We build machine tools whose slides and bearings are fed with oil by metering valves on one common line. We need an air-driven, single-shot lubrication pump with its own oil tank, to mount on the machine.

1. Each start signal delivers one shot of 2.3 to 2.9 cm³. The signal lasts 3 s, with at least 12 s between signals. Normal running is one shot every ten minutes.
2. Shop air varies from 4 to 8 bar. At 4 bar the oil must reach 20 bar. At 8 bar it must never exceed 80 bar, the limit of our lines.
3. After each shot the line must fall below 1 bar, so that the metering valves recharge, but must not run empty.
4. The controller has one free output for the pump: 24 V DC, 0.5 A.
5. Mineral oil up to 1,000 cSt; indoors, −5 to 40 °C.
6. At least 1.4 litres between full and minimum, readable from outside. Chips must not enter during filling.
7. A low-oil contact must close with at least 50 shots left. Its circuit may carry 230 V at 30 mA.
8. It hangs upright on a panel by two M6 screws, side by side at 80 mm. Limits without cables: 230 mm wide, 125 deep, 290 high, 2 kg dry.
9. It takes our 4 mm nylon air tube and 6 mm high-pressure oil tube.
10. Fitters must be able to clean the valves and change seals with hand tools.
11. We need 1,500 a year, as a mid-priced product. The maker is a turned-parts shop with bench assembly by hand, and tooling money covers five moulds at most.

**Design reasoning**

## Air pressure sets the two areas

A large air piston drives a small oil plunger. The ratio of their areas has to give 20 bar on weak air and stay under 80 bar on strong air. With a 30 mm air bore (707 mm²), air pushes with 283 N at 4 bar and 565 N at 8 bar. A spring returns the piston, taking 36 N at rest and 65 N after a 35 mm stroke.

| Plunger | Oil at end of stroke, 4 bar air | Highest oil pressure, 8 bar air | Result |
|---|---|---|---|
| 12 mm, 24 mm stroke | (283 − 56) / 113 mm² = 20 bar before friction | 47 bar | Friction takes it below 20 |
| 10 mm, 35 mm stroke | (283 − 65) / 78 mm² = 28 bar | 67 bar | Chosen |
| 8 mm | More than enough | (565 − 36) / 50 mm² = 105 bar | Over the line's limit |

The ratio is 9:1. Oil parts are designed for 72 bar, which is 8 bar of air with no help from the spring. The plunger sweeps 78 mm² × 35 mm = 2.73 cm³. The relief valve described below uses 0.15 of that, leaving a shot of 2.58 cm³.

Air return would save the spring's force, but needs a second air passage and a larger valve. The spring needs only a 3/2 valve.

## Pump inside the tank, everything on the lid

A pump beside the tank needs a suction passage through the wall below the oil level. Hung under the lid, it draws straight from the oil, its leaks fall back into the tank, and no pipe pierces the wet wall. The lid is 2 mm steel, 170 × 80 mm, and also carries the air valve, filler and level switch.

The price is access. Breather, suction valve and float reach under the tank's rim, so the lid is swung 6° and slid 24 mm sideways and 8 mm back before it lifts out.

The pump is a stack on one axis: head, cylinder, barrel, valve body. Threads close the forces inside the stack, so the lid carries only its weight. The thread that oil pressure loads most is M24 × 1 in the aluminium body: 7.2 N/mm² on a 24.4 mm sealing bore is 3.4 kN, or about 20 MPa of shear over 4.4 mm of engagement, counting half of that length as thread metal. Tightening to 6 Nm stresses the vent plug's M10 × 1 more: about 3 kN, or 50 MPa over 3.8 mm. The alloy yields in shear at about 160 MPa. The M24 joint's torque is still to be set, for a preload above 3.4 kN.

The plunger floats on a cross pin in the acetal piston, so the 10 mm and 30 mm bores need not line up exactly. Solid stops on head and barrel fix the stroke and hence the shot. With closed ends, the spring still has about 9 mm to go before it is solid.

The space under the piston breathes through a tube that ends about 18 mm above full oil level.

## Emptying the line without a second signal

The line must open to the tank after every shot, and there is only one output.

| Option | Why it wins or loses |
|---|---|
| Electric relief valve | With the air valve, two 8 W coils draw 0.67 A; the output gives 0.5 A |
| Permanent bleed hole | Wide enough for 1,000 cSt, it robs the shot with thin oil |
| Spool moved by the oil itself | No signal; costs 0.15 cm³ |

The 7 mm spool carries the delivery ball. Its spring reaches 0.43 N when the spool is forward, which is 0.11 bar on the spool's area but 0.6 bar on the ball's 3 mm seat. So the spool moves 4 mm and covers the 2 mm vent hole before delivery starts. When the air is released, spring and line pressure push it back.

The vent has its own ball, loaded with 0.14 N on a 2 mm seat. That keeps about 0.4 bar in the line.

Suction, vent and delivery parts sit in or behind three screwed fittings with M10 × 1 threads. Each fitting comes out with a socket for washing, the outlet's once its pipe is off.

## A tank that shows its level

A 1 mm steel tank would weigh about 0.9 kg, hide the oil and take the unit over 2 kg. Translucent HDPE with a 4 mm wall weighs about 0.4 kg. The inside is wider (192 × 100 mm) than the mouth (151 × 70 mm), which suits blow moulding; injection moulding would need two halves and a weld.

Two ribs, 89 mm apart, mark the levels. The section of 191 cm² gives 1.70 litres gross, less about 0.10 for the immersed parts.

Two closed-end M6 rivet nuts in the back carry the unit. Full, it weighs about 3.4 kg, which pulls on the pair with only some 20 N. Their heads reach the full level, so they need seals.

## A contact meant for mains

A float with a ring magnet slides 15.5 mm on a brass guide; the reed switch is potted inside, away from the oil. The float reaches its lower stop with about 18 mm of oil still over the suction gauze. The level cable is separate from the 24 V valve cable, and the lid has its own earth screw.

## Pieces and how they are made

| Pieces | Material | Process | What it asks of the shape |
|---|---|---|---|
| Lid | Mild steel | Laser, drill, tap, powder coat | Flat; threads and earth seats masked |
| Gasket | Bonded cork | Steel-rule die | Round corners, no thin webs |
| Tank | HDPE | Blow mould, mill openings | Large radii; tolerant of wall variation |
| Head, barrel | Free-cutting steel | Turn from hexagon, blacken | Thread reliefs also hold O-rings |
| Cylinder | Aluminium 6061 | Turn, hone, hard anodise | Lead-ins for seals |
| Valve body | Aluminium 6061 | Turn, mill, hone, hard anodise | Straight drilled passages |
| Piston | Acetal | Turn | Serves as its own guide |
| Plunger, spool | Case-hardening and bearing steel | Turn, harden, grind | Plain ground diameters |
| Suction housing, union, vent plug, bulkhead, neck | Free-cutting steel | Turn, zinc plate | Bar sizes, standard drills |
| Riser tube | Mild steel | Bend, zinc plate | One bend radius, straight ends |
| Stem, guide | Brass | Turn | Through bore for the wired reed |
| Cap, strainer collar, float | PP, PA6, foam | Mould | Draft |
| Ball stops, stem cap | Brass, PA6 | Turn; mill the stops' slots | Plain diameters |
| Float clip | Acetal | Laser | Flat, with a flared mouth |
| Springs | Spring steel, stainless steel | Coil | Closed ends |

At 1,500 a year, bar turning suits the shop and needs no tools of its own. Only tank, cap, collar and float need moulds.

Bought parts are the solenoid valve (24 V, 8 W), its plug, push-in elbows and other pipe fittings, reed, magnet, gauzes, balls, seals, cable grip and fasteners.

## Assembly on the bench

1. Build the suction and vent valves as closed units; fit them with spool and outlet union in the valve body.
2. Pin the plunger to the piston. Stack barrel, cylinder, spring, piston and head; add valve body, breather and riser.
3. Solder, wire and pot the level switch.
4. Fit gasket, filler neck, bulkhead, switch and pump to the lid.
5. Swing the lid into the tank. The middle screw pair is offset by 10 mm, so it fits one way only.
6. Add air valve, plug, strainer and cap.

## Check against the brief

| Need | Verdict |
|---|---|
| 1. Shot | Met: 2.58 cm³. Full stroke in 3 s and refill in 12 s with thick oil: to be tested |
| 2. Oil pressure | Met by calculation: 28 bar on 4 bar of air, about 23 after estimated friction and the delivery ball; at most 72 bar. Friction to be tested |
| 3. Line relief | Met by calculation: about 0.4 bar; the time it takes in thick oil is to be tested |
| 4. One output | Met: 8 W / 24 V = 0.33 A |
| 5. Oil and temperature | To be tested at 1,000 cSt and −5 °C |
| 6. Tank | Met: about 1.6 litres net, visible level, strainer in the filler |
| 7. Low-oil contact | Reserve met by calculation: about 120 shots remain. Contact not met: reed rated 240 V, 0.5 A, 10 W against 6.9 W, but mains 10% high is 253 V, so a reed with a higher voltage rating must replace it. Switching point to be tested |
| 8. Mounting and limits | Met: M6 at 80 mm; 202 × 110 × 257 mm; about 1.6 kg dry, summed from the pieces |
| 9. Tubes | Met: 4 and 6 mm push-in elbows |
| 10. Service | Met: valves and cylinder unscrew once the lid is off; the round cylinder needs a strap wrench |
| 11. Volume and tooling | Tooling met, with four moulds; price not costed, nor the shop's hours for 1,500 a year: both are due before release |

Weak spots I accept:

- The spring takes almost a quarter of the force on 4 bar air.
- The low-oil warning comes about 14 mm above the low rib, so some usable oil is left.
- One lid screw lies under the coil and needs an angled key.
- The drain boss is closed, so the tank is emptied from above.
Not accepted but open: the fine delivery spring has a small estimated fatigue margin and needs a life test. The return spring swings between about 430 and 790 MPa and needs a fatigue sum for its wire grade. The buyer has yet to name the service life for both.

design.py (build123d, millimetres) builds the pieces and their assembly, and ends with product, the parts list, where each made piece names the folder of its shop programs. Its other words: bodies: what moves as one, the first standing still; joins: how the copies of a body hold; joints: a tree, each at 0 in the pose drawn; flexible: thin and springy; stops: copies that meet at the end of a range; springs: their two ends; order: each copy with the way it comes from, and how far; show: about six seconds of the product at work; stands: false if it is held, hung or bolted down; mounted: what a wall, door or bench holds; comes_out: pulls right out; yearly: how many are made in a year; spec: the ratings, loads, sizes and flows of such a product; turn: leaves its place by turning; harnesses: wires and cables with their ends, holds and runs, cut to length; fills: oil, gas, sand, potting or vacuum in a vessel, not drawn. Part 1 of 2:

FILE: design.py
"""Air-driven single-shot lubrication pump, 2.6 cm3 at 9:1, on the lid of a 1.7 litre tank."""
from math import radians, sqrt, tan

from build123d import *


# Threads: major diameter, pitch
M3, M4, M6, M6F = (3, 0.5), (4, 0.7), (6, 1), (6, 0.75)
M8, M10, M12 = (8, 1), (10, 1), (12, 1)
M16, M24, M25, M32 = (16, 1.5), (24, 1), (25, 1.5), (32, 1)
G18, G18_CORE, G18_DEEP, G18_DRILLED = (9.73, 0.907), 8.8, 8.5, 11  # G1/8 port, ISO 228
EDGE, FINE_EDGE, RELIEF, GLUE_GAP = 0.5, 0.3, 1.5, 0.06

# Lid and gasket
LID_L, LID_W, LID_T, LID_CORNER = 170, 80, 2, 2
SCREWS = [(x, y) for x in (-79, 10, 79) for y in (-34, 34)]  # the offset middle pair lets the lid on one way only
SCREW_HOLE, HOLE_PLAY = 5, 0.5
FLAT_WASHER, LID_WASHER, HEAD_WASHER = (9, 4.3, 0.8), (7.6, 4.1, 0.9), (24.4, 16.2, 3.5)  # ISO 7089, DIN 127, DIN 7980
TAG_T, TAG_L, TAG_BARREL = 1, 14, 5.6  # DIN 46234 crimp lug for a 4 mm2 earth lead
P_CLIP_D, P_CLIP_W, P_CLIP_T, P_CLIP_REACH, P_CLIP_HOLE = 4, 10, 1.2, 10, 4.4  # keeps pull off that lug
P_CLIP_AT = SCREWS[3]  # under the nearest lid screw, so that the lid needs no further hole
PUMP_AT, NECK_AT, STEM_AT, EARTH_AT = (-25, -12), (-60, -16), (4, 19), (-8.5, 21)
GASKET_T, GASKET_R, WINDOW = 2, 6, (148, 56, 4)
TANK_Z = -0.85 * GASKET_T  # the screws squeeze the gasket by 15%
GASKET_RELIEFS = [(NECK_AT, 16), (PUMP_AT, 20), ((53, 0), 25)]

# Tank
TANK_L, TANK_H, TANK_R = 200, 140, 14
MARKS, MARK_H, MARK_W, MARK_GAP = (28, 117), 0.8, 2.2, 110  # low and full level; 1.7 litres lie between
DRAIN_D, DRAIN_H, DRAIN_R = 20, 14, 3
TANK_W, TANK_WALL, BACK_R = 108, 4, 8
MOUTH, LUG_R, LUG_FILLET = (151, 70, 14), 7.5, 7
# Rivet nuts, as set: thread, hole, head diameter and height, depth of the head's sink, span of the petals or collar
LID_NUT, MOUNT_NUT = (M4, 6.2, 11, 1, 1, 15), (M6, 9, 16, 1.5, 1.5 - MARK_H, 12)
MOUNT_PITCH, MOUNT_Z, MOUNT_NUT_L = 80, -18, 18  # two oil-tight fixing points in the back, flush with the ribs

# Air cylinder, piston and plunger
CYLINDER_D, CYLINDER_L = 35, 91
FLANGE_D, FLANGE_AF, FLAT_ANGLE = 39, 36, -20
HEAD_T, RING_T = 4, 4.5
BREATHER_Z, BREATHER_ANGLE, BREATHER_L, TUBE_D = -76, -115, 72, 4
ELBOW_A, ELBOW_R, ELBOW_NUT, ELBOW_PORT = 8, 23, 6, 2.5
BORE, PLUNGER_D, STROKE = 30, 10, 35  # 2 mm of the stroke shift the spool
SPIGOT_L, GLAND_W, CORD = 8, 2.2, 1.5  # screwed spigots with an O-ring
SOCKET_L, SOCKET_LAND, SOCKET_OVER, SOCKET_LEAD, RUNOUT = 10.5, 2.5, 0.4, 0.4, 2  # their sockets
STUD_H, AIR_HOLE, AIR_ROOM = 15, 4, (20, 1)
PISTON_D, PISTON_H, PISTON_L = 29.8, 13, 19  # the acetal piston is its own guide ring
PISTON_GROOVE, ROD_GROOVE = (24, 4.5, 5.5), (13.4, 2.6, 2.5)  # diameter, width, from the end
PLUNGER_L, PLUNGER_PLAY, PLUNGER_SEAT, PLUNGER_Z = 51, 0.03, 10.3, -11.5
PIN_D, PIN_L, PIN_HOLE, PIN_Z = 3, 20, 3.4, -4  # the plunger floats on a cross pin and finds its own bore
BOSS_D, BARREL_NOSE = 21.5, 10  # the bosses keep the spring off the bore
BOSS_H = CYLINDER_L - SPIGOT_L - PISTON_L - STROKE  # the barrel's boss ends the stroke

# Valve body: suction check, spool with the delivery check, vent check
BODY_D, BODY_L, BODY_CHAMFER, PORT_FACE, SPOT_D = 35, 31.5, 2.5, 15.5, 20
SUCTION_Z, SUCTION_ANGLE = -24, -100
SUCTION_AF, SUCTION_HEX, SUCTION_H, MESH_D = 16, 7.5, 10.5, 11
SUCTION_RIM = [(14.5, SUCTION_HEX), (14.5, 8.5), (13.5, 9), (13.5, SUCTION_H - EDGE), (12.5, SUCTION_H)]
MESH_T, MESH_ROOM = 0.5, (10, 4.5)
SPOOL_Z, OUTLET_ANGLE = -17.5, 155
SUCTION_STUD, UNION_STUD, VENT_STUD = 8, 9.5, 7  # M10x1 with an O-ring in the relief, tightened to 6 Nm
PORT_LEAD, PORT_TAPPED, PORT_FLOOR = 30, 1, 2.5  # angle of the ring's lead-in; tap and drill beyond the stud
FEED_D, FEED_R, INTAKE_R, VENT_D = 3, 9.7, 7, 2
SPOOL_D, SPOOL_PLAY, SPOOL_LAND, SPOOL_TRAVEL = 7, 0.015, 7.5, 4  # ground to suit its honed, hard-anodised bore
SPOOL_TAIL_D, SPOOL_TAIL, SPOOL_BACK = 5, 3, 11
BALL_D, SEAT_D, BALL_ROOM, LIFT = 4, 3, 5, 1
STOP_D, STOP_L, STOP_POCKET, STOP_SLOT = 5.03, 5, (2.8, 4), (1.5, 2)  # pressed-in ball stop
REAM_STOCK, REAM_SHORT = 0.2, 0.6  # a blind bore is reamed short of its drilled floor
UNION_AF, UNION_H, OIL_HOLE = 14, 14, 2.5
PLUG_AF, PLUG_H = 13, 3
BODY_Z = -HEAD_T - CYLINDER_L - RING_T

# Riser and bulkhead
TUBE_HOLE, TUBE_TAPPED, TUBE_DRILLED, TUBE_STOP, TUBE_CONE = 4.1, 7, 8.5, 12.5, 60  # M8x1 port for 4 mm tube, DIN 3854
OLIVE_D, OLIVE_END, OLIVE_BELT, TUBE_NUT_IN = 6, 4.4, 2.5, 6.5
RISER_WALL, RISER_OUT, RISER_BEND, RISER_STRAIGHT = 0.7, 55, 10, 30  # both nuts unscrew on straight tube
BULKHEAD_AT, BULKHEAD_AF, BULKHEAD_H, BULKHEAD_L = (-46, 16), 17, 14, 13

# Filler
NECK_D, NECK_L, NECK_MOUTH, NECK_ROUND = 29, 9, 23, 2.5
CAP_D, SIEVE_D, COLLAR_D, COLLAR_T = 31, 18, 23, 1.5
NECK_H, NECK_BORE = 13, 18.4
NECK_INSIDE = [(NECK_MOUTH, -NECK_L), (NECK_MOUTH, -3), (NECK_BORE, -1)]
CAP_H, CAP_T, CAP_FLUTES, CAP_VENT, CAP_OFF = 10.5, 2.5, 18, 1.5, 5 * 360
SIEVE_T, SIEVE_L, COLLAR_L = 0.3, 80, 6

# Level switch
STEM_D, STEM_L = 8, 78
GUIDE_AF, GUIDE_L, GUIDE_COLLAR, GUIDE_ROUND = 5.5, 37.5, 3, 5.8
FLOAT_D, FLOAT_H, FLOAT_BORE, FLOAT_R = 24, 17.5, 7, 1.5
FLOAT_RISE, FLOAT_FALL = 6.5, 9
CLIP_D, CLIP_T, CLIP_MOUTH, CLIP_ANGLE = 16, 1.5, 3.9, -55
TIP_D, TIP_L, TIP_R = 6, 6, 2
CLIP_GROOVE, CLIP_PLAY, GUIDE_SPIGOT, TIP_SPIGOT = 4.6, 0.2, 8, 3
STEM_BORE, STEM_TOP, STEM_THREAD, NUT_H = 5, 13, 14.5, 4
SIGNAL_D, GRIP_D, GRIP_H, GRIP_BORE, GRIP_TAPPED, GRIP_SCREW_Z = 4.2, 11, 18, 5.6, 8, 13.5  # 300/500 V cable and its grip
GRIP_SCREW_L = 5  # nylon; it presses the cable against the bore and dents its sheath by 0.3
REED_BORE, REED_L, REED_Z, MAGNET = 3.3, 16, -112, (12, 7, 3)  # under 1 mT at the reed with the float up, near 7 with it down
REED_D, LEAD_PITCH = 2.9, 1.2  # the wired reed slides down the stem into the guide, and the resin flows round it
JOINT_Z, SHEATH_Z, POTTING_Z = (-58, -40), -22, 6  # staggered solder joints, end of the cable's sheath, head of the resin
CLIP_Z = -FLOAT_RISE - FLOAT_H - FLOAT_FALL

# Air valve and its form A plug
VALVE_Z, VALVE_ANGLE, VALVE_A = 42, -9, 30
VALVE_BODY, VALVE_BAND, VALVE_COIL = 16, 12, 44
VALVE_END = VALVE_BODY / 2 + VALVE_BAND + VALVE_COIL
COIL_SQUARE, EXHAUST_AF, EXHAUST_L = 22, 13, 10.5
PLUG_X, PLUG_A, PLUG_TALL = 49, 26, 27
CABLE_D, CABLE_X, CABLE_Z = 7, 82, 47
BLADE, BLADE_R, COIL_SCREW_L = (0.8, 6.3, 8), 9, 50  # blades to EN 175301-803 form A
PLUG_FOOT, PLUG_HOLE, PLUG_GASKET_T, PLUG_SEAT = 28, 3.4, 1.5, 1.2  # the screw squeezes the gasket by 20%
INSERT_A, INSERT_H, TERMINAL_Z, TERMINAL_HOLE, TERMINAL_DEEP, FUNNEL_D = 22, 10, 7, 2, 5.5, 3.4  # one ferrule a terminal
TERMINAL_IN, TERMINAL_ASIDE, TERMINAL_WALL, TERMINAL_SIDES = 1, 4.5, 0.5, (1, -1, -1)  # each beside its blade
GLAND_SEAL, GLAND_X, GLAND_THROAT = (11, CABLE_D, 6), 74, 8.5  # the ring as the gland's nut squeezes it on the cable
FITTING_STUD, FITTING_H, FITTING_REACH = 6, 13, 18.5
AIR_ANGLE, OIL_ANGLE, OIL_TUBE_D = 22, -20, 6  # the elbows aim their tubes past the plug and the level cable


def ball_rise(ball, hole):
    """Height of a ball's centre over the edge of the hole that it rests in."""
    return sqrt(ball**2 - hole**2) / 2


# From a seated ball's centre along the flow: the end of its spring, and the back of its stop
ON_SPRING = ball_rise(BALL_D, 2.2)
STOP_BACK = LIFT + ball_rise(BALL_D, STOP_POCKET[0]) + STOP_L
CHECK_FITTED = STOP_BACK - STOP_L + STOP_POCKET[1] - ON_SPRING
SPOOL_FRONT_Z = SPOOL_TAIL + SPOOL_LAND - SPOOL_BACK - PORT_FACE
UNION_NOSE = (SPOOL_D - 0.4, SPOOL_FRONT_Z + SPOOL_TRAVEL)  # the spool's forward stop
SUCTION_BALL_Z, VENT_BALL_Z = STOP_BACK - SUCTION_STUD, PLUG_H - STOP_BACK
DELIVERY_BALL_Z = SPOOL_FRONT_Z + ball_rise(BALL_D, SEAT_D)
SUCTION_SEAT_Z, VENT_SEAT_Z = SUCTION_BALL_Z + ball_rise(BALL_D, SEAT_D), VENT_BALL_Z - ball_rise(BALL_D, VENT_D)
DELIVERY_FLOOR = DELIVERY_BALL_Z + SPOOL_TRAVEL + STOP_BACK + REAM_SHORT

# Springs: wire, outside, active coils, free length, fitted length
RETURN_SPRING = (1.8, 27, 8, 105, CYLINDER_L - 2 * SPIGOT_L - PISTON_H)
DELIVERY_SPRING = (0.18, 2.6, 11, 12, CHECK_FITTED + SPOOL_TRAVEL)
CHECK_SPRING = (0.2, 2.6, 10, 6.1, CHECK_FITTED)
UP, DOWN = (Align.CENTER, Align.CENTER, Align.MIN), (Align.CENTER, Align.CENTER, Align.MAX)


def turned(*corners):
    """Half section about Z from (diameter, z) corners."""
    with BuildSketch(Plane.XZ) as section:
        with BuildLine():
            Polyline([(d / 2, z) for d, z in corners], close=True)
        make_face()
    return section.sketch


def hexagon(flats, z=0):
    with BuildSketch(Plane.XY.offset(z)) as section:
        RegularPolygon(flats / 2, 6, major_radius=False)
    return section.sketch


def corner_break(flats):
    """A hexagon's corners turned off at 30 degrees: face diameter, corner diameter, height."""
    return 0.98 * flats, 1.16 * flats, 0.09 * flats * tan(radians(30))


def hex_head(flats, z0, z1):
    face, across, rise = corner_break(flats)
    with BuildPart() as head:
        revolve(turned((0, z0), (face, z0), (across, z0 + rise), (across, z1 - rise), (face, z1), (0, z1)))
        extrude(hexagon(flats, z0), z1 - z0, mode=Mode.INTERSECT)
    return head.part


def root(thread):
    return thread[0] - 1.4 * thread[1]


def stud(thread, shoulder, tip, relief=RELIEF, neck=None):
    """Corners of an outside thread from its shoulder to its chamfered tip, with a relief groove."""
    d, way, lead = thread[0], 1 if tip > shoulder else -1, 0.7 * thread[1]
    neck, start = neck or root(thread), shoulder + way * relief
    groove = [(neck, shoulder), (neck, start)] if relief else []
    return [*groove, (d, start), (d, tip - way * lead), (root(thread), tip)]


def spigot(thread, shoulder, way, length=SPIGOT_L):
    """A thread whose relief holds an O-ring."""
    return stud(thread, shoulder, shoulder + way * length, GLAND_W, thread[0] - 2)


def gland(thread, angle):
    """Corners of the O-ring's land, down from z = 0; its lead-in opens wider than the ring."""
    wide = thread[0] + SOCKET_OVER
    return [(wide + 2 * SOCKET_LEAD, 0), (wide, -SOCKET_LEAD / tan(radians(angle))), (wide, -SOCKET_LAND)]


def socket(thread):
    """Corners of the mate of a spigot, down from z = 0: sealing land, thread, run-out."""
    d, wide, end = thread[0], thread[0] + SOCKET_OVER, RUNOUT - SOCKET_L
    return [*gland(thread, 20), (d, -SOCKET_LAND - 0.4), (d, end), (wide, end), (wide, -SOCKET_L)]


def tapped(d, core, deep, core_deep, point=118):
    """Cutter for a blind tapped hole, down from z = 0."""
    tip = core_deep + core / 2 / tan(radians(point / 2))
    with BuildPart() as hole:
        revolve(turned((0, 0), (d, 0), (d, -deep), (core, -deep), (core, -core_deep), (0, -tip)))
    return hole.part


def reamed(d, deep):
    """Cutter for a blind reamed bore with a flat floor, down from z = 0."""
    with BuildPart() as bore:
        Cylinder((d - REAM_STOCK) / 2, deep, align=DOWN)
        Cylinder(d / 2, deep - REAM_SHORT, align=DOWN)
    return bore.part


def valve_port(length):
    """Cutter for the spot face and port of a stud of that length."""
    d, core, end, floor = M10[0], M10[0] - M10[1], -length - PORT_TAPPED, -length - PORT_FLOOR
    with BuildPart() as port:
        Cylinder(SPOT_D / 2, length, align=UP)
        revolve(turned((0, 0), *gland(M10, PORT_LEAD), (d, -SOCKET_LAND), (d, end), (core, end), (core, floor), (0, floor)))
    return port.part


def pipe_port():
    return tapped(G18[0], G18_CORE, G18_DEEP, G18_DRILLED)


def tube_port():
    with BuildPart() as port:
        add(tapped(M8[0], M8[0] - M8[1], TUBE_TAPPED, TUBE_DRILLED, TUBE_CONE))
        Cylinder(TUBE_HOLE / 2, TUBE_STOP, align=DOWN)
    return port.part


def olive_cone(d, side):
    """The corner of diameter d on the olive's cone toward the port (-1) or the nut (1)."""
    slope = 2 * tan(radians(TUBE_CONE / 2))
    middle = OLIVE_BELT / 2 - TUBE_DRILLED - (M8[0] - M8[1] - OLIVE_D) / slope
    return d, middle + side * (OLIVE_BELT / 2 + (OLIVE_D - d) / slope)


def radial(angle, r, z):
    """A place on a round body, its z pointing outward and its x down."""
    return Rot(Z=angle) * Pos(r, 0, z) * Rot(Y=90)


OUTLET_PORT, VENT_PORT = radial(0, PORT_FACE, SPOOL_Z), radial(-90, PORT_FACE, SPOOL_Z)
SUCTION_PORT = radial(SUCTION_ANGLE - OUTLET_ANGLE, PORT_FACE, SUCTION_Z)
PORTS = [(SUCTION_PORT, SUCTION_STUD), (OUTLET_PORT, UNION_STUD), (VENT_PORT, VENT_STUD)]
FEEDS = [(-FEED_R, 0), tuple(Vector(INTAKE_R, 0).rotate(Axis.Z, SUCTION_ANGLE - OUTLET_ANGLE))[:2]]
LID_HOLES = [*[(spot, SCREW_HOLE) for spot in SCREWS], (PUMP_AT, M16[0] + HOLE_PLAY), (NECK_AT, M25[0] + HOLE_PLAY), (BULKHEAD_AT, M12[0] + HOLE_PLAY)]
LID_THREADS = [(STEM_AT, M8), (EARTH_AT, M4)]
MOUNTS = [Pos(X=side * MOUNT_PITCH / 2) * radial(90, TANK_W / 2, MOUNT_Z) for side in (-1, 1)]
GRIP_SCREW, TAG_END = radial(0, GRIP_D / 2 + 0.6, GRIP_SCREW_Z), radial(0, TAG_L, TAG_BARREL / 2 + 0.1)
COIL_FACE, GLAND = Pos(PLUG_X, 0, VALVE_A), radial(0, GLAND_X, CABLE_Z)
BLADES = [COIL_FACE * Rot(Z=angle) * Pos(BLADE_R) for angle in (90, -90, 180)]  # 1, 2 and, furthest from the gland, earth
TERMINALS = [blade * Pos(Z=TERMINAL_Z - TERMINAL_DEEP / 2) * Rot(X=90 - 90 * side) for blade, side in zip(BLADES, TERMINAL_SIDES)]
FUNNELS = [blade * Pos(-TERMINAL_IN, side * TERMINAL_ASIDE, TERMINAL_Z) for blade, side in zip(BLADES, TERMINAL_SIDES)]
COIL_END = radial(0, VALVE_END, VALVE_A / 2)
COIL_SCREWS = [COIL_END * Pos(Z=-1) * spot for spot in GridLocations(COIL_SQUARE, COIL_SQUARE, 2, 2)]


def make_lid():
    with BuildPart() as lid:
        with BuildSketch() as blank:
            Rectangle(LID_L, LID_W)
            chamfer(blank.vertices(), LID_CORNER)
        extrude(amount=LID_T)
        for spot, d in LID_HOLES + [(spot, thread[0]) for spot, thread in LID_THREADS]:
            with Locations(spot):
                Hole(d / 2)
    return lid.part


def make_gasket():
    with BuildPart() as gasket:
        with BuildSketch():
            RectangleRounded(LID_L, LID_W, GASKET_R)
            RectangleRounded(*WINDOW, mode=Mode.SUBTRACT)
            for spot, r in GASKET_RELIEFS:
                with Locations(spot):
                    Circle(r, mode=Mode.SUBTRACT)
            with Locations(SCREWS):
                Circle(SCREW_HOLE / 2, mode=Mode.SUBTRACT)
        extrude(amount=GASKET_T)
    return gasket.part


def tank_form(inset=0):
    """The tank's outside, or with an inset its inside; the top face is z = 0."""
    with BuildPart() as form:
        with Locations((0, 0, -inset)):
            Box(TANK_L - 2 * inset, TANK_W - 2 * inset, TANK_H - 2 * inset, align=DOWN)
        fillet(form.edges() - form.edges().group_by(Axis.Y)[-1], TANK_R - inset)
        fillet(form.edges().group_by(Axis.Y)[-1], BACK_R - inset)
        with Locations((0, 0, inset - TANK_H)):  # blind drain boss
            Cylinder(DRAIN_D / 2 - inset, DRAIN_H, align=DOWN)
        tip, foot = form.edges(Select.LAST).filter_by(GeomType.CIRCLE).sort_by(Axis.Z)
        fillet(foot, DRAIN_R + inset)
        fillet(tip, TANK_WALL + 1 - inset)
        if not inset:
            with BuildPart(mode=Mode.PRIVATE) as mark:
                with BuildSketch() as girth:
                    Rectangle(TANK_L + 2 * MARK_H, TANK_W + 2 * MARK_H)
                    fillet(girth.vertices().group_by(Axis.Y)[0], TANK_R + MARK_H)
                    fillet(girth.vertices().group_by(Axis.Y)[-1], BACK_R + MARK_H)
                extrude(amount=MARK_W / 2, both=True)
                fillet(mark.edges().filter_by(Plane.XY), 0.9 * MARK_H)
                Box(MARK_GAP, 2 * TANK_W, 2 * MARK_W, mode=Mode.SUBTRACT)
            with Locations([(0, 0, z - TANK_H) for z in MARKS]):
                add(mark.part)
    return form.part


def tank_mouth():
    """The opening under the lid, with a lug round each rivet nut of the middle pair"""
    with BuildSketch() as mouth:
        RectangleRounded(*MOUTH)
        with Locations([spot for spot in SCREWS if abs(spot[0]) < MOUTH[0] / 2]):
            Circle(LUG_R, mode=Mode.SUBTRACT)
        fillet([v for v in mouth.vertices() if abs(v.X) < MOUTH[0] / 4 and abs(v.Y) > MOUTH[1] / 2 - 0.01], LUG_FILLET)
    return mouth.sketch


def make_tank():
    with BuildPart() as tank:
        add(tank_form())
        add(tank_form(TANK_WALL), mode=Mode.SUBTRACT)
        extrude(tank_mouth(), -2 * TANK_WALL, mode=Mode.SUBTRACT)
        for spots, (_, hole, head, _, sink, _) in ((SCREWS, LID_NUT), (MOUNTS, MOUNT_NUT)):
            with Locations(spots):
                CounterBoreHole(hole / 2, head / 2, sink, 2 * TANK_WALL)
    return tank.part


def flange(thick):
    """Spanner flange of head and barrel, down from z = 0."""
    with BuildPart() as ring:
        Cylinder(FLANGE_D / 2, thick, align=DOWN)
        chamfer(ring.edges().filter_by(GeomType.CIRCLE), 2 * EDGE)
        extrude(hexagon(FLANGE_AF), -thick, mode=Mode.INTERSECT)
    return ring.part


def make_head():
    bottom = -HEAD_T - SPIGOT_L
    with BuildPart() as head:
        add(flange(HEAD_T))
        revolve(turned((0, 0), *stud(M16, 0, STUD_H, relief=0), (0, STUD_H)))
        revolve(turned((0, -HEAD_T), *spigot(M32, -HEAD_T, -1), (0, bottom)))
        with Locations((0, 0, STUD_H)):
            add(pipe_port(), mode=Mode.SUBTRACT)
            Hole(AIR_HOLE / 2)
        with Locations((0, 0, bottom)):
            Cylinder(AIR_ROOM[0] / 2, AIR_ROOM[1], align=UP, mode=Mode.SUBTRACT)
    return head.part


def make_cylinder():
    with BuildPart() as cylinder:
        Cylinder(CYLINDER_D / 2, CYLINDER_L, align=DOWN)
        Hole(BORE / 2)
        lead_in = [(M32[0] - M32[1], -SOCKET_L), (BORE, -SOCKET_L - RELIEF), (0, -SOCKET_L - RELIEF)]
        end = revolve(turned((0, 0), *socket(M32), *lead_in), mode=Mode.SUBTRACT)
        mirror(end, Plane.XY.offset(-CYLINDER_L / 2), mode=Mode.SUBTRACT)
        with Locations(radial(0, CYLINDER_D / 2, BREATHER_Z)):
            Hole(M6F[0] / 2, CYLINDER_D - BORE)
    return cylinder.part


def make_barrel():
    nose = -RING_T - BARREL_NOSE
    groove_d, groove_w, groove_z = ROD_GROOVE
    with BuildPart() as barrel:
        add(flange(RING_T))
        revolve(turned((0, 0), *spigot(M32, 0, 1), (BOSS_D, SPIGOT_L), (BOSS_D, BOSS_H), (0, BOSS_H)))
        revolve(turned((0, -RING_T), *spigot(M24, -RING_T, -1), (root(M24), nose), (0, nose)))
        Hole(PLUNGER_D / 2)
        chamfer(barrel.edges().group_by(Axis.Z)[-1], EDGE)
        with Locations((0, 0, BOSS_H - groove_z)):
            Cylinder(groove_d / 2, groove_w, align=DOWN, mode=Mode.SUBTRACT)
    return barrel.part


def make_piston():
    groove_d, groove_w, groove_z = PISTON_GROOVE
    with BuildPart() as piston:
        Cylinder(PISTON_D / 2, PISTON_H, align=DOWN)
        chamfer(piston.edges().filter_by(GeomType.CIRCLE), EDGE)
        Cylinder(BOSS_D / 2, PISTON_L, align=DOWN)
        chamfer(piston.edges().group_by(Axis.Z)[0], EDGE)
        with Locations((0, 0, -groove_z - groove_w)):
            add(make_ring(BORE, groove_d, groove_w), mode=Mode.SUBTRACT)
        with Locations((0, 0, PLUNGER_Z)):
            Cylinder(PLUNGER_SEAT / 2, PISTON_L, align=DOWN, mode=Mode.SUBTRACT)
        with Locations(radial(0, 0, PLUNGER_Z + PIN_Z)):
            Hole(PIN_D / 2)
    return piston.part


def make_plunger():
    d = PLUNGER_D - PLUNGER_PLAY
    with BuildPart() as plunger:
        revolve(turned((0, -PLUNGER_L), (d - 1, -PLUNGER_L), (d, RELIEF - PLUNGER_L), (d, -EDGE), (d - 2 * EDGE, 0), (0, 0)))
        with Locations(radial(0, 0, PIN_Z)):
            Hole(PIN_HOLE / 2)
    return plunger.part


def make_valve_body():
    with BuildPart() as body:
        revolve(turned((0, -SOCKET_L), *socket(M24)[::-1], (BODY_D - 2 * EDGE, 0), (BODY_D, -EDGE),
                       (BODY_D, BODY_CHAMFER - BODY_L), (BODY_D - 2 * BODY_CHAMFER, -BODY_L), (0, -BODY_L)))
        for port, length in PORTS:
            with Locations(port):
                add(valve_port(length), mode=Mode.SUBTRACT)
        with Locations(OUTLET_PORT):
            add(reamed(SPOOL_D, PORT_FACE + SPOOL_BACK), mode=Mode.SUBTRACT)
            with Locations((0, 0, -UNION_STUD - PORT_FLOOR)):  # lead-in for the spool
                Cone(SPOOL_D / 2, SPOOL_D / 2 + FINE_EDGE, FINE_EDGE, align=DOWN, mode=Mode.SUBTRACT)
        with Locations(VENT_PORT):
            Hole(VENT_D / 2, PORT_FACE)
        with Locations(FEEDS):  # pump chamber to the back of the spool and to the suction port
            Hole(FEED_D / 2, -SPOOL_Z)
        with Locations(FEEDS[1]):
            Hole(FEED_D / 2, -SUCTION_Z)
    return body.part


def make_suction_housing():
    """Holds gauze, ball, spring and stop, and unscrews with them as a unit."""
    with BuildPart() as housing:
        add(hex_head(SUCTION_AF, 0, SUCTION_HEX))
        revolve(turned((0, 0), *spigot(M10, 0, -1, SUCTION_STUD), (0, -SUCTION_STUD)))
        revolve(turned((0, SUCTION_HEX), *SUCTION_RIM, (0, SUCTION_H)))
        with Locations((0, 0, SUCTION_H)):
            CounterBoreHole(MESH_ROOM[0] / 2, MESH_D / 2, MESH_T, MESH_ROOM[1])
            Hole(SEAT_D / 2)
        with Locations(Pos(Z=-SUCTION_STUD) * Rot(X=180)):
            add(reamed(BALL_ROOM, SUCTION_STUD + SUCTION_SEAT_Z), mode=Mode.SUBTRACT)
    return housing.part


def make_ball_stop():
    """The pocket seats the spring, the rim ends the ball's lift, and the oil passes by the slot."""
    with BuildPart() as stop:
        Cylinder(STOP_D / 2, STOP_L, align=UP)
        chamfer(stop.edges().filter_by(GeomType.CIRCLE), FINE_EDGE)
        with Locations((0, 0, STOP_L)):
            CounterBoreHole(VENT_D / 2, STOP_POCKET[0] / 2, STOP_POCKET[1])
            Box(2 * STOP_D, *STOP_SLOT, align=DOWN, mode=Mode.SUBTRACT)
    return stop.part


def make_spool():
    """Carries the delivery seat; forward it covers the vent hole, back it opens the line to the tank."""
    with BuildPart() as spool:
        Cylinder((SPOOL_D - SPOOL_PLAY) / 2, SPOOL_LAND, align=DOWN)
        chamfer(spool.edges().filter_by(GeomType.CIRCLE), FINE_EDGE)
        Cylinder(SPOOL_TAIL_D / 2, SPOOL_LAND + SPOOL_TAIL, align=DOWN)
        Hole(SEAT_D / 2)
    return spool.part


def make_outlet_union():
    nose_d, nose_z = UNION_NOSE
    with BuildPart() as union:
        add(hex_head(UNION_AF, 0, UNION_H))
        revolve(turned((0, 0), *spigot(M10, 0, -1, UNION_STUD), (nose_d, -UNION_STUD), UNION_NOSE, (0, nose_z)))
        with Locations((0, 0, UNION_H)):
            add(tube_port(), mode=Mode.SUBTRACT)
            Hole(OIL_HOLE / 2)
        with Locations(Pos(Z=nose_z) * Rot(X=180)):
            add(reamed(BALL_ROOM, DELIVERY_FLOOR - nose_z), mode=Mode.SUBTRACT)
    return union.part


def make_vent_plug():
    """Holds ball, spring and stop on a seat of its own, and unscrews with them as a unit."""
    with BuildPart() as plug:
        extrude(hexagon(PLUG_AF), PLUG_H)
        add(hex_head(PLUG_AF, -PLUG_H, PLUG_H), mode=Mode.INTERSECT)
        revolve(turned((0, 0), *spigot(M10, 0, -1, VENT_STUD), (0, -VENT_STUD)))
        with Locations((0, 0, PLUG_H)):
            add(reamed(BALL_ROOM, PLUG_H - VENT_SEAT_Z), mode=Mode.SUBTRACT)
            Hole(VENT_D / 2)
    return plug.part


def riser_corners():
    """In the valve body's frame, from the outlet union up to the bulkhead."""
    top = (Vector(BULKHEAD_AT) - Vector(PUMP_AT)).rotate(Axis.Z, -OUTLET_ANGLE) + (0, 0, LID_T - BULKHEAD_L + TUBE_STOP - BODY_Z)
    return [Vector(PORT_FACE + UNION_H - TUBE_STOP, 0, SPOOL_Z), Vector(RISER_OUT, 0, SPOOL_Z), top - (0, 0, RISER_STRAIGHT), top]


def make_riser():
    corners = riser_corners()
    with BuildPart() as riser:
        with BuildLine():
            FilletPolyline(corners, radius=RISER_BEND)
        with BuildSketch(Plane(corners[0], z_dir=(1, 0, 0))):
            Circle(TUBE_D / 2)
            Circle(TUBE_D / 2 - RISER_WALL, mode=Mode.SUBTRACT)
        sweep()
    return riser.part


def make_bulkhead():
    with BuildPart() as bulkhead:
        add(hex_head(BULKHEAD_AF, 0, BULKHEAD_H))
        revolve(turned((0, 0), *stud(M12, 0, -BULKHEAD_L, relief=0), (0, -BULKHEAD_L)))
        with Locations((0, 0, BULKHEAD_H)):
            add(pipe_port(), mode=Mode.SUBTRACT)
            Hole(OIL_HOLE / 2)
        with Locations(Pos(Z=-BULKHEAD_L) * Rot(X=180)):
            add(tube_port(), mode=Mode.SUBTRACT)
    return bulkhead.part


def make_filler_neck():
    with BuildPart() as neck:
        Cylinder(NECK_D / 2, NECK_L, align=DOWN)
        fillet(neck.edges().group_by(Axis.Z)[0], NECK_ROUND)
        revolve(turned((0, 0), *stud(M25, 0, NECK_H, relief=0), (0, NECK_H)))
        revolve(turned((0, -NECK_L), *NECK_INSIDE, (NECK_BORE, NECK_H), (0, NECK_H)), mode=Mode.SUBTRACT)
    return neck.part


def make_filler_cap():
    """Vented screw cap; z = 0 is the inner face, which holds the strainer down."""
    with BuildPart() as cap:
        with BuildSketch(Plane.XY.offset(CAP_T - CAP_H)):
            Circle(CAP_D / 2)
        extrude(amount=CAP_H, taper=1)
        fillet(cap.edges().group_by(Axis.Z)[-1], CAP_T)
        Cylinder(M25[0] / 2, CAP_H, align=DOWN, mode=Mode.SUBTRACT)
        fillet(cap.edges(Select.LAST).group_by(Axis.Z)[-1], 0.8)
        with Locations((0, 0, CAP_T - CAP_H)), PolarLocations(CAP_D / 2 + 1, CAP_FLUTES, 180 / CAP_FLUTES):
            Cone(1.5, 1.8, CAP_H, align=UP, mode=Mode.SUBTRACT)
        Hole(CAP_VENT / 2)
    return cap.part


def make_strainer_collar():
    """Flange on z = 0; the gauze sleeve is bonded over its spigot."""
    d = SIEVE_D - 2 * SIEVE_T - GLUE_GAP
    with BuildPart() as collar:
        revolve(turned((COLLAR_D, 0), (COLLAR_D - 0.1, COLLAR_T), (d - 2.9, COLLAR_T), (d - 3.1, -COLLAR_L), (d - 0.15, -COLLAR_L), (d, 0)))
        fillet(collar.edges().filter_by(GeomType.CIRCLE).group_by(Axis.Z)[1].sort_by(SortBy.RADIUS)[0], 0.4)
    return collar.part


def make_stem():
    with BuildPart() as stem:
        revolve(turned((STEM_BORE, -STEM_L), *stud(M8, -STEM_L, STEM_TOP, relief=0), (STEM_BORE, STEM_TOP)))
        chamfer(stem.edges().group_by(Axis.Z)[-1].sort_by(SortBy.RADIUS)[0], EDGE)  # spares the cable's sheath
    return stem.part


def make_float_guide():
    with BuildPart() as guide:
        extrude(hexagon(GUIDE_AF), -GUIDE_L)
        for z in (-GUIDE_COLLAR, -GUIDE_L):  # both ends are turned round
            with Locations((0, 0, z)):
                add(make_ring(STEM_D, GUIDE_ROUND, GUIDE_COLLAR), mode=Mode.SUBTRACT)
        with Locations((0, 0, CLIP_Z - CLIP_T)):
            add(make_ring(STEM_D, CLIP_GROOVE, CLIP_T + CLIP_PLAY), mode=Mode.SUBTRACT)
        Cylinder((STEM_BORE - GLUE_GAP) / 2, GUIDE_SPIGOT, align=UP)
        chamfer(guide.edges().group_by(Axis.Z)[-1], FINE_EDGE)
        Hole(REED_BORE / 2)
        chamfer(guide.edges(Select.LAST).group_by(Axis.Z)[-1], FINE_EDGE)  # lead-in for the reed
    return guide.part


def make_float():
    with BuildPart() as buoy:
        with BuildSketch():
            Circle(FLOAT_D / 2)
        extrude(amount=-FLOAT_H, taper=1)
        fillet(buoy.edges().filter_by(GeomType.CIRCLE), FLOAT_R)
        CounterBoreHole(FLOAT_BORE / 2, MAGNET[0] / 2, MAGNET[2])
    return buoy.part


def make_float_clip():
    with BuildPart() as clip:
        with BuildSketch() as outline:
            Circle(CLIP_D / 2)
            with Locations((CLIP_GROOVE / 8, 0)):  # flared mouth
                Rectangle(CLIP_D, CLIP_D, rotation=-45, align=Align.MIN, mode=Mode.SUBTRACT)
            fillet(outline.vertices().group_by(Axis.X)[-1], 2)
            Rectangle(CLIP_D, CLIP_MOUTH, align=(Align.MIN, Align.CENTER), mode=Mode.SUBTRACT)
            Circle(CLIP_GROOVE / 2 - 0.04, mode=Mode.SUBTRACT)
            SlotCenterPoint((-CLIP_D / 8, 0), (-CLIP_D / 3, 0), 1.5, mode=Mode.SUBTRACT)  # lets the lobes spring
        extrude(amount=CLIP_T)
    return clip.part


def make_stem_cap():
    with BuildPart() as cap:
        Cylinder(TIP_D / 2, TIP_L, align=DOWN)
        fillet(cap.edges().group_by(Axis.Z)[0], TIP_R)
        Cylinder((REED_BORE - GLUE_GAP) / 2, TIP_SPIGOT, align=UP)
        chamfer(cap.edges().group_by(Axis.Z)[-1], FINE_EDGE)
    return cap.part


def make_ring(outside, inside, length):
    with BuildPart() as ring:
        Cylinder(outside / 2, length, align=UP)
        Hole(inside / 2)
    return ring.part


def make_spring(wire, outside, coils, free, fitted):
    return make_ring(outside, outside - 2 * wire, fitted)


# Bought parts
def make_o_ring(bore, cord):
    with BuildPart() as ring:
        Torus((bore + cord) / 2, cord / 2)
    return ring.part


def make_piston_seal():
    """U-cup as fitted, its lips pressed in and toward the air."""
    d = PISTON_GROOVE[0]
    with BuildPart() as seal:
        revolve(turned((d, 0), (BORE - 0.6, 0), (BORE + 0.1, 3.4), (BORE - 1.4, 4), ((d + BORE) / 2, 2), (d + 1.4, 4), (d - 0.1, 3.4)))
    return seal.part


def make_ball():
    with BuildPart() as ball:
        Sphere(BALL_D / 2)
    return ball.part


def make_spring_pin():
    with BuildPart() as pin:
        Cylinder(PIN_D / 2, PIN_L)
        chamfer(pin.edges().filter_by(GeomType.CIRCLE), FINE_EDGE)
        Hole(0.3 * PIN_D)
        Box(PIN_D, 0.4, PIN_L, align=(Align.MAX, Align.CENTER, Align.CENTER), mode=Mode.SUBTRACT)
    return pin.part


def make_lock_washer(outside, inside, thick):
    with BuildPart() as washer:
        add(make_ring(outside, inside, thick))
        Box(outside, EDGE, thick, align=(Align.MIN, Align.CENTER, Align.MIN), mode=Mode.SUBTRACT)
    return washer.part


def make_nut(thread, flats, high):
    with BuildPart() as nut:
        add(hex_head(flats, 0, high))
        Hole(thread[0] / 2)
    return nut.part


def make_pan_screw(d, length):
    head, high = {3: (5.6, 2.4), 4: (8, 3.1)}[d]
    with BuildPart() as screw:
        Cylinder(head / 2, high, align=UP)
        fillet(screw.edges().group_by(Axis.Z)[-1], 0.55 * high)
        Cylinder(d / 2, length, align=DOWN)
        with Locations(Pos(Z=high), Pos(Z=high) * Rot(Z=90)):
            Box(d, d / 5, high / 2, align=DOWN, mode=Mode.SUBTRACT)
    return screw.part


def make_cap_screw():
    with BuildPart() as screw:
        Cylinder(3.5, 4, align=UP)
        chamfer(screw.edges().group_by(Axis.Z)[-1], 0.4)
        Cylinder(M4[0] / 2, 20, align=DOWN)
        extrude(hexagon(3, 4), -2.2, mode=Mode.SUBTRACT)
    return screw.part


def make_rivet_nut(thread, hole, head, high, sink, span):
    """As set, with four petals folded out behind the wall; z = 0 is the wall's outer face."""
    with BuildPart() as nut:
        with Locations((0, 0, -sink)):
            Cylinder(head / 2 - 0.05, high, align=UP)
            Cylinder(hole / 2 - 0.05, TANK_WALL - sink + high + 1.25 * thread[0], align=DOWN)
        with Locations((0, 0, -TANK_WALL)), PolarLocations(0, 2, 45, 180):
            Box(span, 0.65 * hole, high, align=DOWN)
        Hole(thread[0] / 2)
    return nut.part


def make_mounting_nut():
    """As set; its closed end and the seal in its head keep the oil in. z = 0 is the wall's outer face."""
    thread, hole, head, high, sink, collar = MOUNT_NUT
    with BuildPart() as nut:
        with Locations((0, 0, -sink)):
            Cylinder(head / 2 - 0.05, high, align=UP)  # head and seal are drawn as one
            Cylinder(hole / 2 - 0.05, MOUNT_NUT_L, align=DOWN)
        with Locations((0, 0, -TANK_WALL)):
            Cylinder(collar / 2, high, align=DOWN)
        with Locations((0, 0, high - sink)):
            Hole(thread[0] / 2, MOUNT_NUT_L)
    return nut.part


def make_gauze(d, thick, pitch):
    """Disc of woven wire; the weave is drawn coarse"""
    count = int(d / pitch)
    openings = [p for p in GridLocations(pitch, pitch, count, count) if p.position.length < d / 2 - pitch]
    with BuildPart() as disc:
        with BuildSketch():
            Circle(d / 2)
            with Locations(openings):
                Rectangle(0.7 * pitch, 0.7 * pitch, mode=Mode.SUBTRACT)
        extrude(amount=thick)
    return disc.part


def make_strainer_sleeve():
    """Gauze all over; its wall is drawn plain"""
    with BuildPart() as sleeve:
        add(make_ring(SIEVE_D, SIEVE_D - 2 * SIEVE_T, SIEVE_L))
        add(make_gauze(SIEVE_D, SIEVE_T, 2))
    return sleeve.part


def make_tube_nut():
    with BuildPart() as nut:
        add(hex_head(8, 1.5, 5.5))
        revolve(turned((0, 1.5), (root(M8), 1.5), *stud(M8, 0.5, -TUBE_NUT_IN, relief=0), (0, -TUBE_NUT_IN)))
        revolve(turned(olive_cone(0, 1), olive_cone(OLIVE_D, 1), olive_cone(0, -1)), mode=Mode.SUBTRACT)
        Hole(TUBE_HOLE / 2)
    return nut.part


def make_olive():
    cones = [olive_cone(OLIVE_END, 1), olive_cone(OLIVE_D, 1), olive_cone(OLIVE_D, -1), olive_cone(OLIVE_END, -1)]
    with BuildPart() as olive:
        revolve(turned((TUBE_D, cones[0][1]), *cones, (TUBE_D, cones[-1][1])))
    return olive.part


def make_breather_elbow():
    """The stud points to -z, the tube to -x."""
    half, stud_l = ELBOW_A / 2, ELBOW_R - BORE / 2 - 0.1
    with BuildPart() as elbow:
        Cylinder(0.7 * ELBOW_A, ELBOW_A + 1, rotation=(90, 0, 0))
        chamfer(elbow.edges().filter_by(GeomType.CIRCLE), 1.9)
        Box(ELBOW_A, 2 * ELBOW_A, ELBOW_A, mode=Mode.INTERSECT)
        Cylinder(M6F[0] / 2, stud_l, align=DOWN)
        Cylinder(OIL_HOLE / 2, stud_l, align=DOWN, mode=Mode.SUBTRACT)
        with Locations(radial(180, half, 0)):
            CounterBoreHole(1.5, M6F[0] / 2, ELBOW_PORT, half + 1.5)
    return elbow.part


def make_breather_nut():
    with BuildPart() as nut:
        Cylinder(M6F[0] / 2, 2 * ELBOW_PORT)
        add(hex_head(6.5, ELBOW_PORT, ELBOW_NUT))
        Hole(TUBE_D / 2)
    return nut.part


def make_air_nipple():
    length = VALVE_Z - STUD_H
    with BuildPart() as nipple:
        add(hex_head(12, 0, length))
        with Locations((0, 0, -FITTING_STUD)):
            Cylinder(G18[0] / 2, length + 2 * FITTING_STUD, align=UP)
        Hole(2.5)
    return nipple.part


def make_push_in_elbow(tube):
    with BuildPart() as elbow:
        Cylinder(G18[0] / 2, FITTING_STUD, align=DOWN)
        add(hex_head(13, 0, 5))
        Cylinder(4, FITTING_H, align=UP)
        with Locations(radial(0, FITTING_REACH, FITTING_H)):
            Cylinder(tube / 2 + 3, FITTING_REACH + 5, align=DOWN)
            Hole(tube / 2, FITTING_REACH + 2)
        with Locations((0, 0, FITTING_H)):
            Cylinder(1.5, FITTING_H + FITTING_STUD, align=DOWN, mode=Mode.SUBTRACT)
    return elbow.part


def valve_block(start, length, screw_hole=3.4):
    with BuildPart() as block:
        with BuildSketch(Plane(radial(0, start, VALVE_A / 2))):
            RectangleRounded(VALVE_A, VALVE_A, 2.5)
        extrude(amount=length)
        with Locations(COIL_SCREWS):
            Hole(screw_hole / 2, COIL_SCREW_L + 2)
    return block.part


def make_air_valve():
    with BuildPart() as valve:
        add(valve_block(-VALVE_BODY / 2, VALVE_BODY))
        with Locations(Pos(Z=VALVE_A), Rot(X=180)):  # supply above, cylinder port below
            add(pipe_port(), mode=Mode.SUBTRACT)
    return valve.part


def make_valve_band():
    with BuildPart() as band:
        add(valve_block(VALVE_BODY / 2, VALVE_BAND, M3[0]))
        with Locations(((VALVE_BODY + VALVE_BAND) / 2, -4)):  # slotted hand override
            Cylinder(4.5, 5, align=DOWN)
            fillet(band.edges().group_by(Axis.Z)[0], 1)
            with Locations((0, 0, -5)):
                Box(10, 1.2, 3, mode=Mode.SUBTRACT)
    return band.part


def make_valve_coil():
    with BuildPart() as coil:
        add(valve_block(VALVE_END - VALVE_COIL, VALVE_COIL))
        with Locations(COIL_SCREWS):
            Cylinder(3.2, 1, align=UP, mode=Mode.SUBTRACT)
        with Locations(COIL_FACE):
            Hole(M3[0] / 2, 10)
        with Locations(BLADES):
            Box(*BLADE, align=UP)
        with Locations(COIL_END):
            add(pipe_port(), mode=Mode.SUBTRACT)
        for x, y, wide, high in ((28, 0, 6, 15), (35, 3, 5, 9), (47, 0, 15, 15)):  # rating panels
            with Locations((x, y)):
                Box(wide, high, 0.6, mode=Mode.SUBTRACT)
    return coil.part


def make_valve_exhaust():
    with BuildPart() as port:
        add(hex_head(EXHAUST_AF, 0, EXHAUST_L))
        Cylinder(G18[0] / 2, FITTING_STUD, align=DOWN)
        with Locations((0, 0, EXHAUST_L)):
            CounterBoreHole(1.5, G18[0] / 2, G18_DEEP)
    return port.part

def make_coil_plug():
    with BuildPart() as plug:
        with Locations(COIL_FACE):
            Box(PLUG_A, PLUG_A, PLUG_TALL, align=UP)
            fillet(plug.edges().filter_by_position(Axis.Z, VALVE_A + 1, VALVE_A + PLUG_TALL), 2)
            Box(PLUG_FOOT, PLUG_FOOT, 4, align=UP)
            with Locations([(0, 0, z) for z in (10, 15, 20)]):  # grip ribs
                Box(PLUG_A / 2, PLUG_A + 0.8, 1.5)
        with Locations(radial(0, CABLE_X, CABLE_Z)):
            Cylinder(9.5, 6, align=DOWN)
            with PolarLocations(10.5, 6):  # fluted gland nut
                Cylinder(3, 6, align=DOWN, mode=Mode.SUBTRACT)
            with Locations((0, 0, -6)):
                Cylinder(7, 2, align=DOWN)
            with Locations((0, 0, -8)):
                Cylinder(11, 16, align=DOWN)
            Hole(CABLE_D / 2, CABLE_X - PLUG_X)
        with Locations(GLAND):
            Cylinder(GLAND_SEAL[0] / 2, GLAND_SEAL[2], align=UP, mode=Mode.SUBTRACT)
            Cylinder(GLAND_THROAT / 2, GLAND_X - PLUG_X, align=DOWN, mode=Mode.SUBTRACT)
        with Locations(COIL_FACE):
            Box(INSERT_A, INSERT_A, PLUG_TALL - 3, align=UP, mode=Mode.SUBTRACT)
            Box(PLUG_FOOT, PLUG_FOOT, PLUG_SEAT, align=UP, mode=Mode.SUBTRACT)
            with Locations((0, 0, INSERT_H)):  # a sleeve keeps the cores off the screw
                Cylinder(2.5, PLUG_TALL - INSERT_H, align=UP)
            Hole(PLUG_HOLE / 2)
    return plug.part


def plug_layer(side, low, high):
    """A square that is pierced for the blades and the plug's screw."""
    with BuildPart() as layer:
        with Locations(COIL_FACE * Pos(Z=low)):
            Box(side, side, high - low, align=UP)
            Hole(PLUG_HOLE / 2)
        with Locations(BLADES):
            Box(*BLADE, align=UP, mode=Mode.SUBTRACT)
    return layer.part


def make_plug_gasket():
    return plug_layer(PLUG_FOOT, 0, PLUG_GASKET_T)


def terminal_outline(wall):
    """A blade and the ferrule beside it, with that wall round both."""
    with BuildPart() as outline:
        Box(BLADE[0] + 2 * wall, BLADE[1] + 2 * wall, TERMINAL_DEEP)
        with Locations((-TERMINAL_IN, TERMINAL_ASIDE)):
            Cylinder(TERMINAL_HOLE / 2 + wall, TERMINAL_DEEP)
    return outline.part


def make_plug_terminal():
    """Its socket is drawn as the blade spreads it, and its clamping screw is left off"""
    with BuildPart() as terminal:
        add(terminal_outline(TERMINAL_WALL))
        add(terminal_outline(0), mode=Mode.SUBTRACT)
    return terminal.part


def make_plug_insert():
    with BuildPart() as insert:
        add(plug_layer(INSERT_A, PLUG_SEAT, INSERT_H))
        with Locations(TERMINALS):
            add(terminal_outline(TERMINAL_WALL), mode=Mode.SUBTRACT)
        with Locations(FUNNELS):
            Cylinder(FUNNEL_D / 2, INSERT_H, align=UP, mode=Mode.SUBTRACT)
    return insert.part


def make_reed_switch():
    with BuildPart() as reed:
        Cylinder(REED_D / 2, REED_L, align=UP)
        fillet(reed.edges().filter_by(GeomType.CIRCLE), 0.8)
    return reed.part


def make_cord_grip():
    with BuildPart() as grip:
        revolve(turned((M8[0], 0), (GRIP_D - 0.6, 0), (GRIP_D, 0.3), (GRIP_D, GRIP_H - 1.5), (GRIP_D - 3, GRIP_H), (GRIP_BORE + 1.2, GRIP_H),
                       (GRIP_BORE, GRIP_H - 0.6), (GRIP_BORE, GRIP_TAPPED), (M8[0], GRIP_TAPPED)))
        with Locations(GRIP_SCREW):
            Hole(M3[0] / 2, GRIP_D / 2)
    return grip.part


def make_grip_screw():
    with BuildPart() as screw, Locations(GRIP_SCREW):
        Cylinder(M3[0] / 2, GRIP_SCREW_L, align=DOWN)
        Box(0.8, 2 * M3[0], 2, mode=Mode.SUBTRACT)
    return screw.part


def make_earth_tag():
    with BuildPart() as tag:
        with BuildSketch():
            Circle(4)
            Rectangle(TAG_L - 4, 4, align=(Align.MIN, Align.CENTER))
            Circle(2.15, mode=Mode.SUBTRACT)
        extrude(amount=TAG_T)
        with Locations(TAG_END):
            Cylinder(TAG_BARREL / 2, 6, align=DOWN)
            Hole(TAG_BARREL / 2 - TAG_T, 6)
    return tag.part


def make_earth_clip():
    """P-clip as screwed down, with its screw on the z axis and the lead along x."""
    r, leg = P_CLIP_D / 2 + P_CLIP_T, P_CLIP_REACH + P_CLIP_W / 2
    with BuildPart() as clip:
        with BuildSketch(Plane.YZ), Locations((-P_CLIP_REACH, r)):
            Circle(r)
            with Locations((0, -P_CLIP_D / 2)):
                Rectangle(leg, 2 * P_CLIP_T, align=(Align.MIN, Align.CENTER))
                Rectangle(leg, 0.1, align=Align.MIN, mode=Mode.SUBTRACT)
            Circle(P_CLIP_D / 2, mode=Mode.SUBTRACT)
        extrude(amount=P_CLIP_W / 2, both=True)
        fillet(clip.edges().filter_by(Axis.Z).group_by(Axis.Y)[-1], 0.4 * P_CLIP_W)
        Hole(P_CLIP_HOLE / 2)
    return clip.part


# Places
UNIT = Pos(Z=TANK_W / 2 + MARK_H) * Rot(X=-90)
PUMP, NECK, STEM, EARTH = (UNIT * Pos(*spot) for spot in (PUMP_AT, NECK_AT, STEM_AT, EARTH_AT))
CYLINDER = PUMP * Pos(Z=-HEAD_T) * Rot(Z=BREATHER_ANGLE)
PISTON, BARREL = PUMP * Pos(Z=-HEAD_T - SPIGOT_L), PUMP * Pos(Z=BODY_Z + RING_T)
BODY = PUMP * Pos(Z=BODY_Z) * Rot(Z=OUTLET_ANGLE)
SUCTION, OUTLET, VENT = (BODY * port for port, _ in PORTS)
CHECKS = [SUCTION * Pos(Z=SUCTION_BALL_Z) * Rot(X=180), VENT * Pos(Z=VENT_BALL_Z)]
DELIVERY = OUTLET * Pos(Z=DELIVERY_BALL_Z)
TANK, TAG, GRIP = UNIT * Pos(Z=TANK_Z), EARTH * Pos(Z=LID_T) * Rot(Z=-70), STEM * Pos(Z=LID_T + NUT_H) * Rot(Z=90)
ELBOW = CYLINDER * radial(0, ELBOW_R, BREATHER_Z)
BREATHER = ELBOW * radial(180, ELBOW_A / 2, 0)
BULKHEAD = UNIT * Pos(*BULKHEAD_AT, LID_T)
TUBE_ENDS = [OUTLET * Pos(Z=UNION_H), BULKHEAD * Pos(Z=-BULKHEAD_L) * Rot(X=180)]
GUIDE = STEM * Pos(Z=-STEM_L) * Rot(Z=CLIP_ANGLE)
VALVE = PUMP * Pos(Z=VALVE_Z) * Rot(Z=VALVE_ANGLE)
AIR_IN, OIL_OUT = VALVE * Pos(Z=VALVE_A) * Rot(Z=AIR_ANGLE), BULKHEAD * Pos(Z=BULKHEAD_H) * Rot(Z=OIL_ANGLE)
EARTH_CLIP = UNIT * Pos(*P_CLIP_AT, LID_T) * Rot(Z=90)
SEATS = [UNIT * Pos(*spot, LID_T + (2 * P_CLIP_T if spot == P_CLIP_AT else 0)) for spot in SCREWS]

if __name__ == "__main__":
    joint_ring, port_ring, ball = make_o_ring(M32[0] - 2, CORD), make_o_ring(M10[0] - 2, CORD), make_ball()
    assembly = Compound(children=[
        UNIT * make_lid(),  # Lid-1
        UNIT * Pos(Z=-GASKET_T) * make_gasket(),  # Gasket-1
        TANK * make_tank(),  # Tank-1
        *[TANK * Pos(*spot) * make_rivet_nut(*LID_NUT) for spot in SCREWS],  # Rivet nut
        *[TANK * spot * make_mounting_nut() for spot in MOUNTS],  # Mounting nut
        *[seat * make_ring(*FLAT_WASHER) for seat in SEATS],  # Flat washer
        *[seat * Pos(Z=FLAT_WASHER[2]) * make_lock_washer(*LID_WASHER) for seat in SEATS],  # Lid washer
        *[seat * Pos(Z=FLAT_WASHER[2] + LID_WASHER[2]) * make_cap_screw() for seat in SEATS],  # Lid screw
        PUMP * Rot(Z=FLAT_ANGLE) * make_head(),  # Head-1
        PUMP * Pos(Z=LID_T) * make_lock_washer(*HEAD_WASHER),  # Head washer-1
        PUMP * Pos(Z=LID_T + HEAD_WASHER[2]) * make_nut(M16, 24, 8),  # Head nut-1
        CYLINDER * make_cylinder(),  # Cylinder-1
        *[CYLINDER * Pos(Z=z) * joint_ring for z in (-GLAND_W / 2, GLAND_W / 2 - CYLINDER_L)],  # Cylinder O-ring
        PISTON * make_piston(),  # Piston-1
        PISTON * Pos(Z=-PISTON_GROOVE[2] - PISTON_GROOVE[1]) * make_piston_seal(),  # Piston seal-1
        PISTON * Pos(Z=PLUNGER_Z) * make_plunger(),  # Plunger-1
        PISTON * radial(0, 0, PLUNGER_Z + PIN_Z) * make_spring_pin(),  # Plunger pin-1
        BARREL * Pos(Z=SPIGOT_L) * make_spring(*RETURN_SPRING),  # Return spring-1
        BARREL * Rot(Z=FLAT_ANGLE) * make_barrel(),  # Barrel-1
        BARREL * Pos(Z=BOSS_H - ROD_GROOVE[2] - ROD_GROOVE[1] / 2) * make_o_ring(9.5, 2),  # Plunger O-ring-1
        BODY * Pos(Z=-GLAND_W / 2) * make_o_ring(M24[0] - 2, CORD),  # Body O-ring-1
        BODY * make_valve_body(),  # Valve body-1
        SUCTION * make_suction_housing(),  # Suction housing-1
        SUCTION * Pos(Z=SUCTION_H - MESH_T) * make_gauze(MESH_D, MESH_T, 1),  # Suction gauze-1
        *[port * Pos(Z=-GLAND_W / 2) * port_ring for port in (SUCTION, VENT, OUTLET)],  # Port O-ring
        *[check * ball for check in CHECKS],  # Check ball
        *[check * Pos(Z=ON_SPRING) * make_spring(*CHECK_SPRING) for check in CHECKS],  # Check spring
        *[check * Pos(Z=STOP_BACK) * Rot(X=180) * make_ball_stop() for check in (*CHECKS, DELIVERY * Pos(Z=SPOOL_TRAVEL))],  # Ball stop
        VENT * make_vent_plug(),  # Vent plug-1
        OUTLET * Pos(Z=SPOOL_FRONT_Z) * make_spool(),  # Spool-1
        DELIVERY * ball,  # Delivery ball-1
        DELIVERY * Pos(Z=ON_SPRING) * make_spring(*DELIVERY_SPRING),  # Delivery spring-1
        OUTLET * make_outlet_union(),  # Outlet union-1
        BODY * make_riser(),  # Riser tube-1
        *[end * make_olive() for end in TUBE_ENDS],  # Olive
        *[end * make_tube_nut() for end in TUBE_ENDS],  # Tube nut
        BULKHEAD * make_bulkhead(),  # Bulkhead-1
        BULKHEAD * Pos(Z=-LID_T - NUT_H) * make_nut(M12, 17, NUT_H),  # Bulkhead nut-1
        OIL_OUT * make_push_in_elbow(OIL_TUBE_D),  # Oil elbow-1
        ELBOW * make_breather_elbow(),  # Breather elbow-1
        BREATHER * make_breather_nut(),  # Breather nut-1
        BREATHER * Pos(Z=-ELBOW_PORT) * make_ring(TUBE_D, 2.5, BREATHER_L),  # Breather tube-1
        NECK * make_filler_neck(),  # Filler neck-1
        NECK * Pos(Z=LID_T) * make_nut(M25, 30, 3.5),  # Neck nut-1
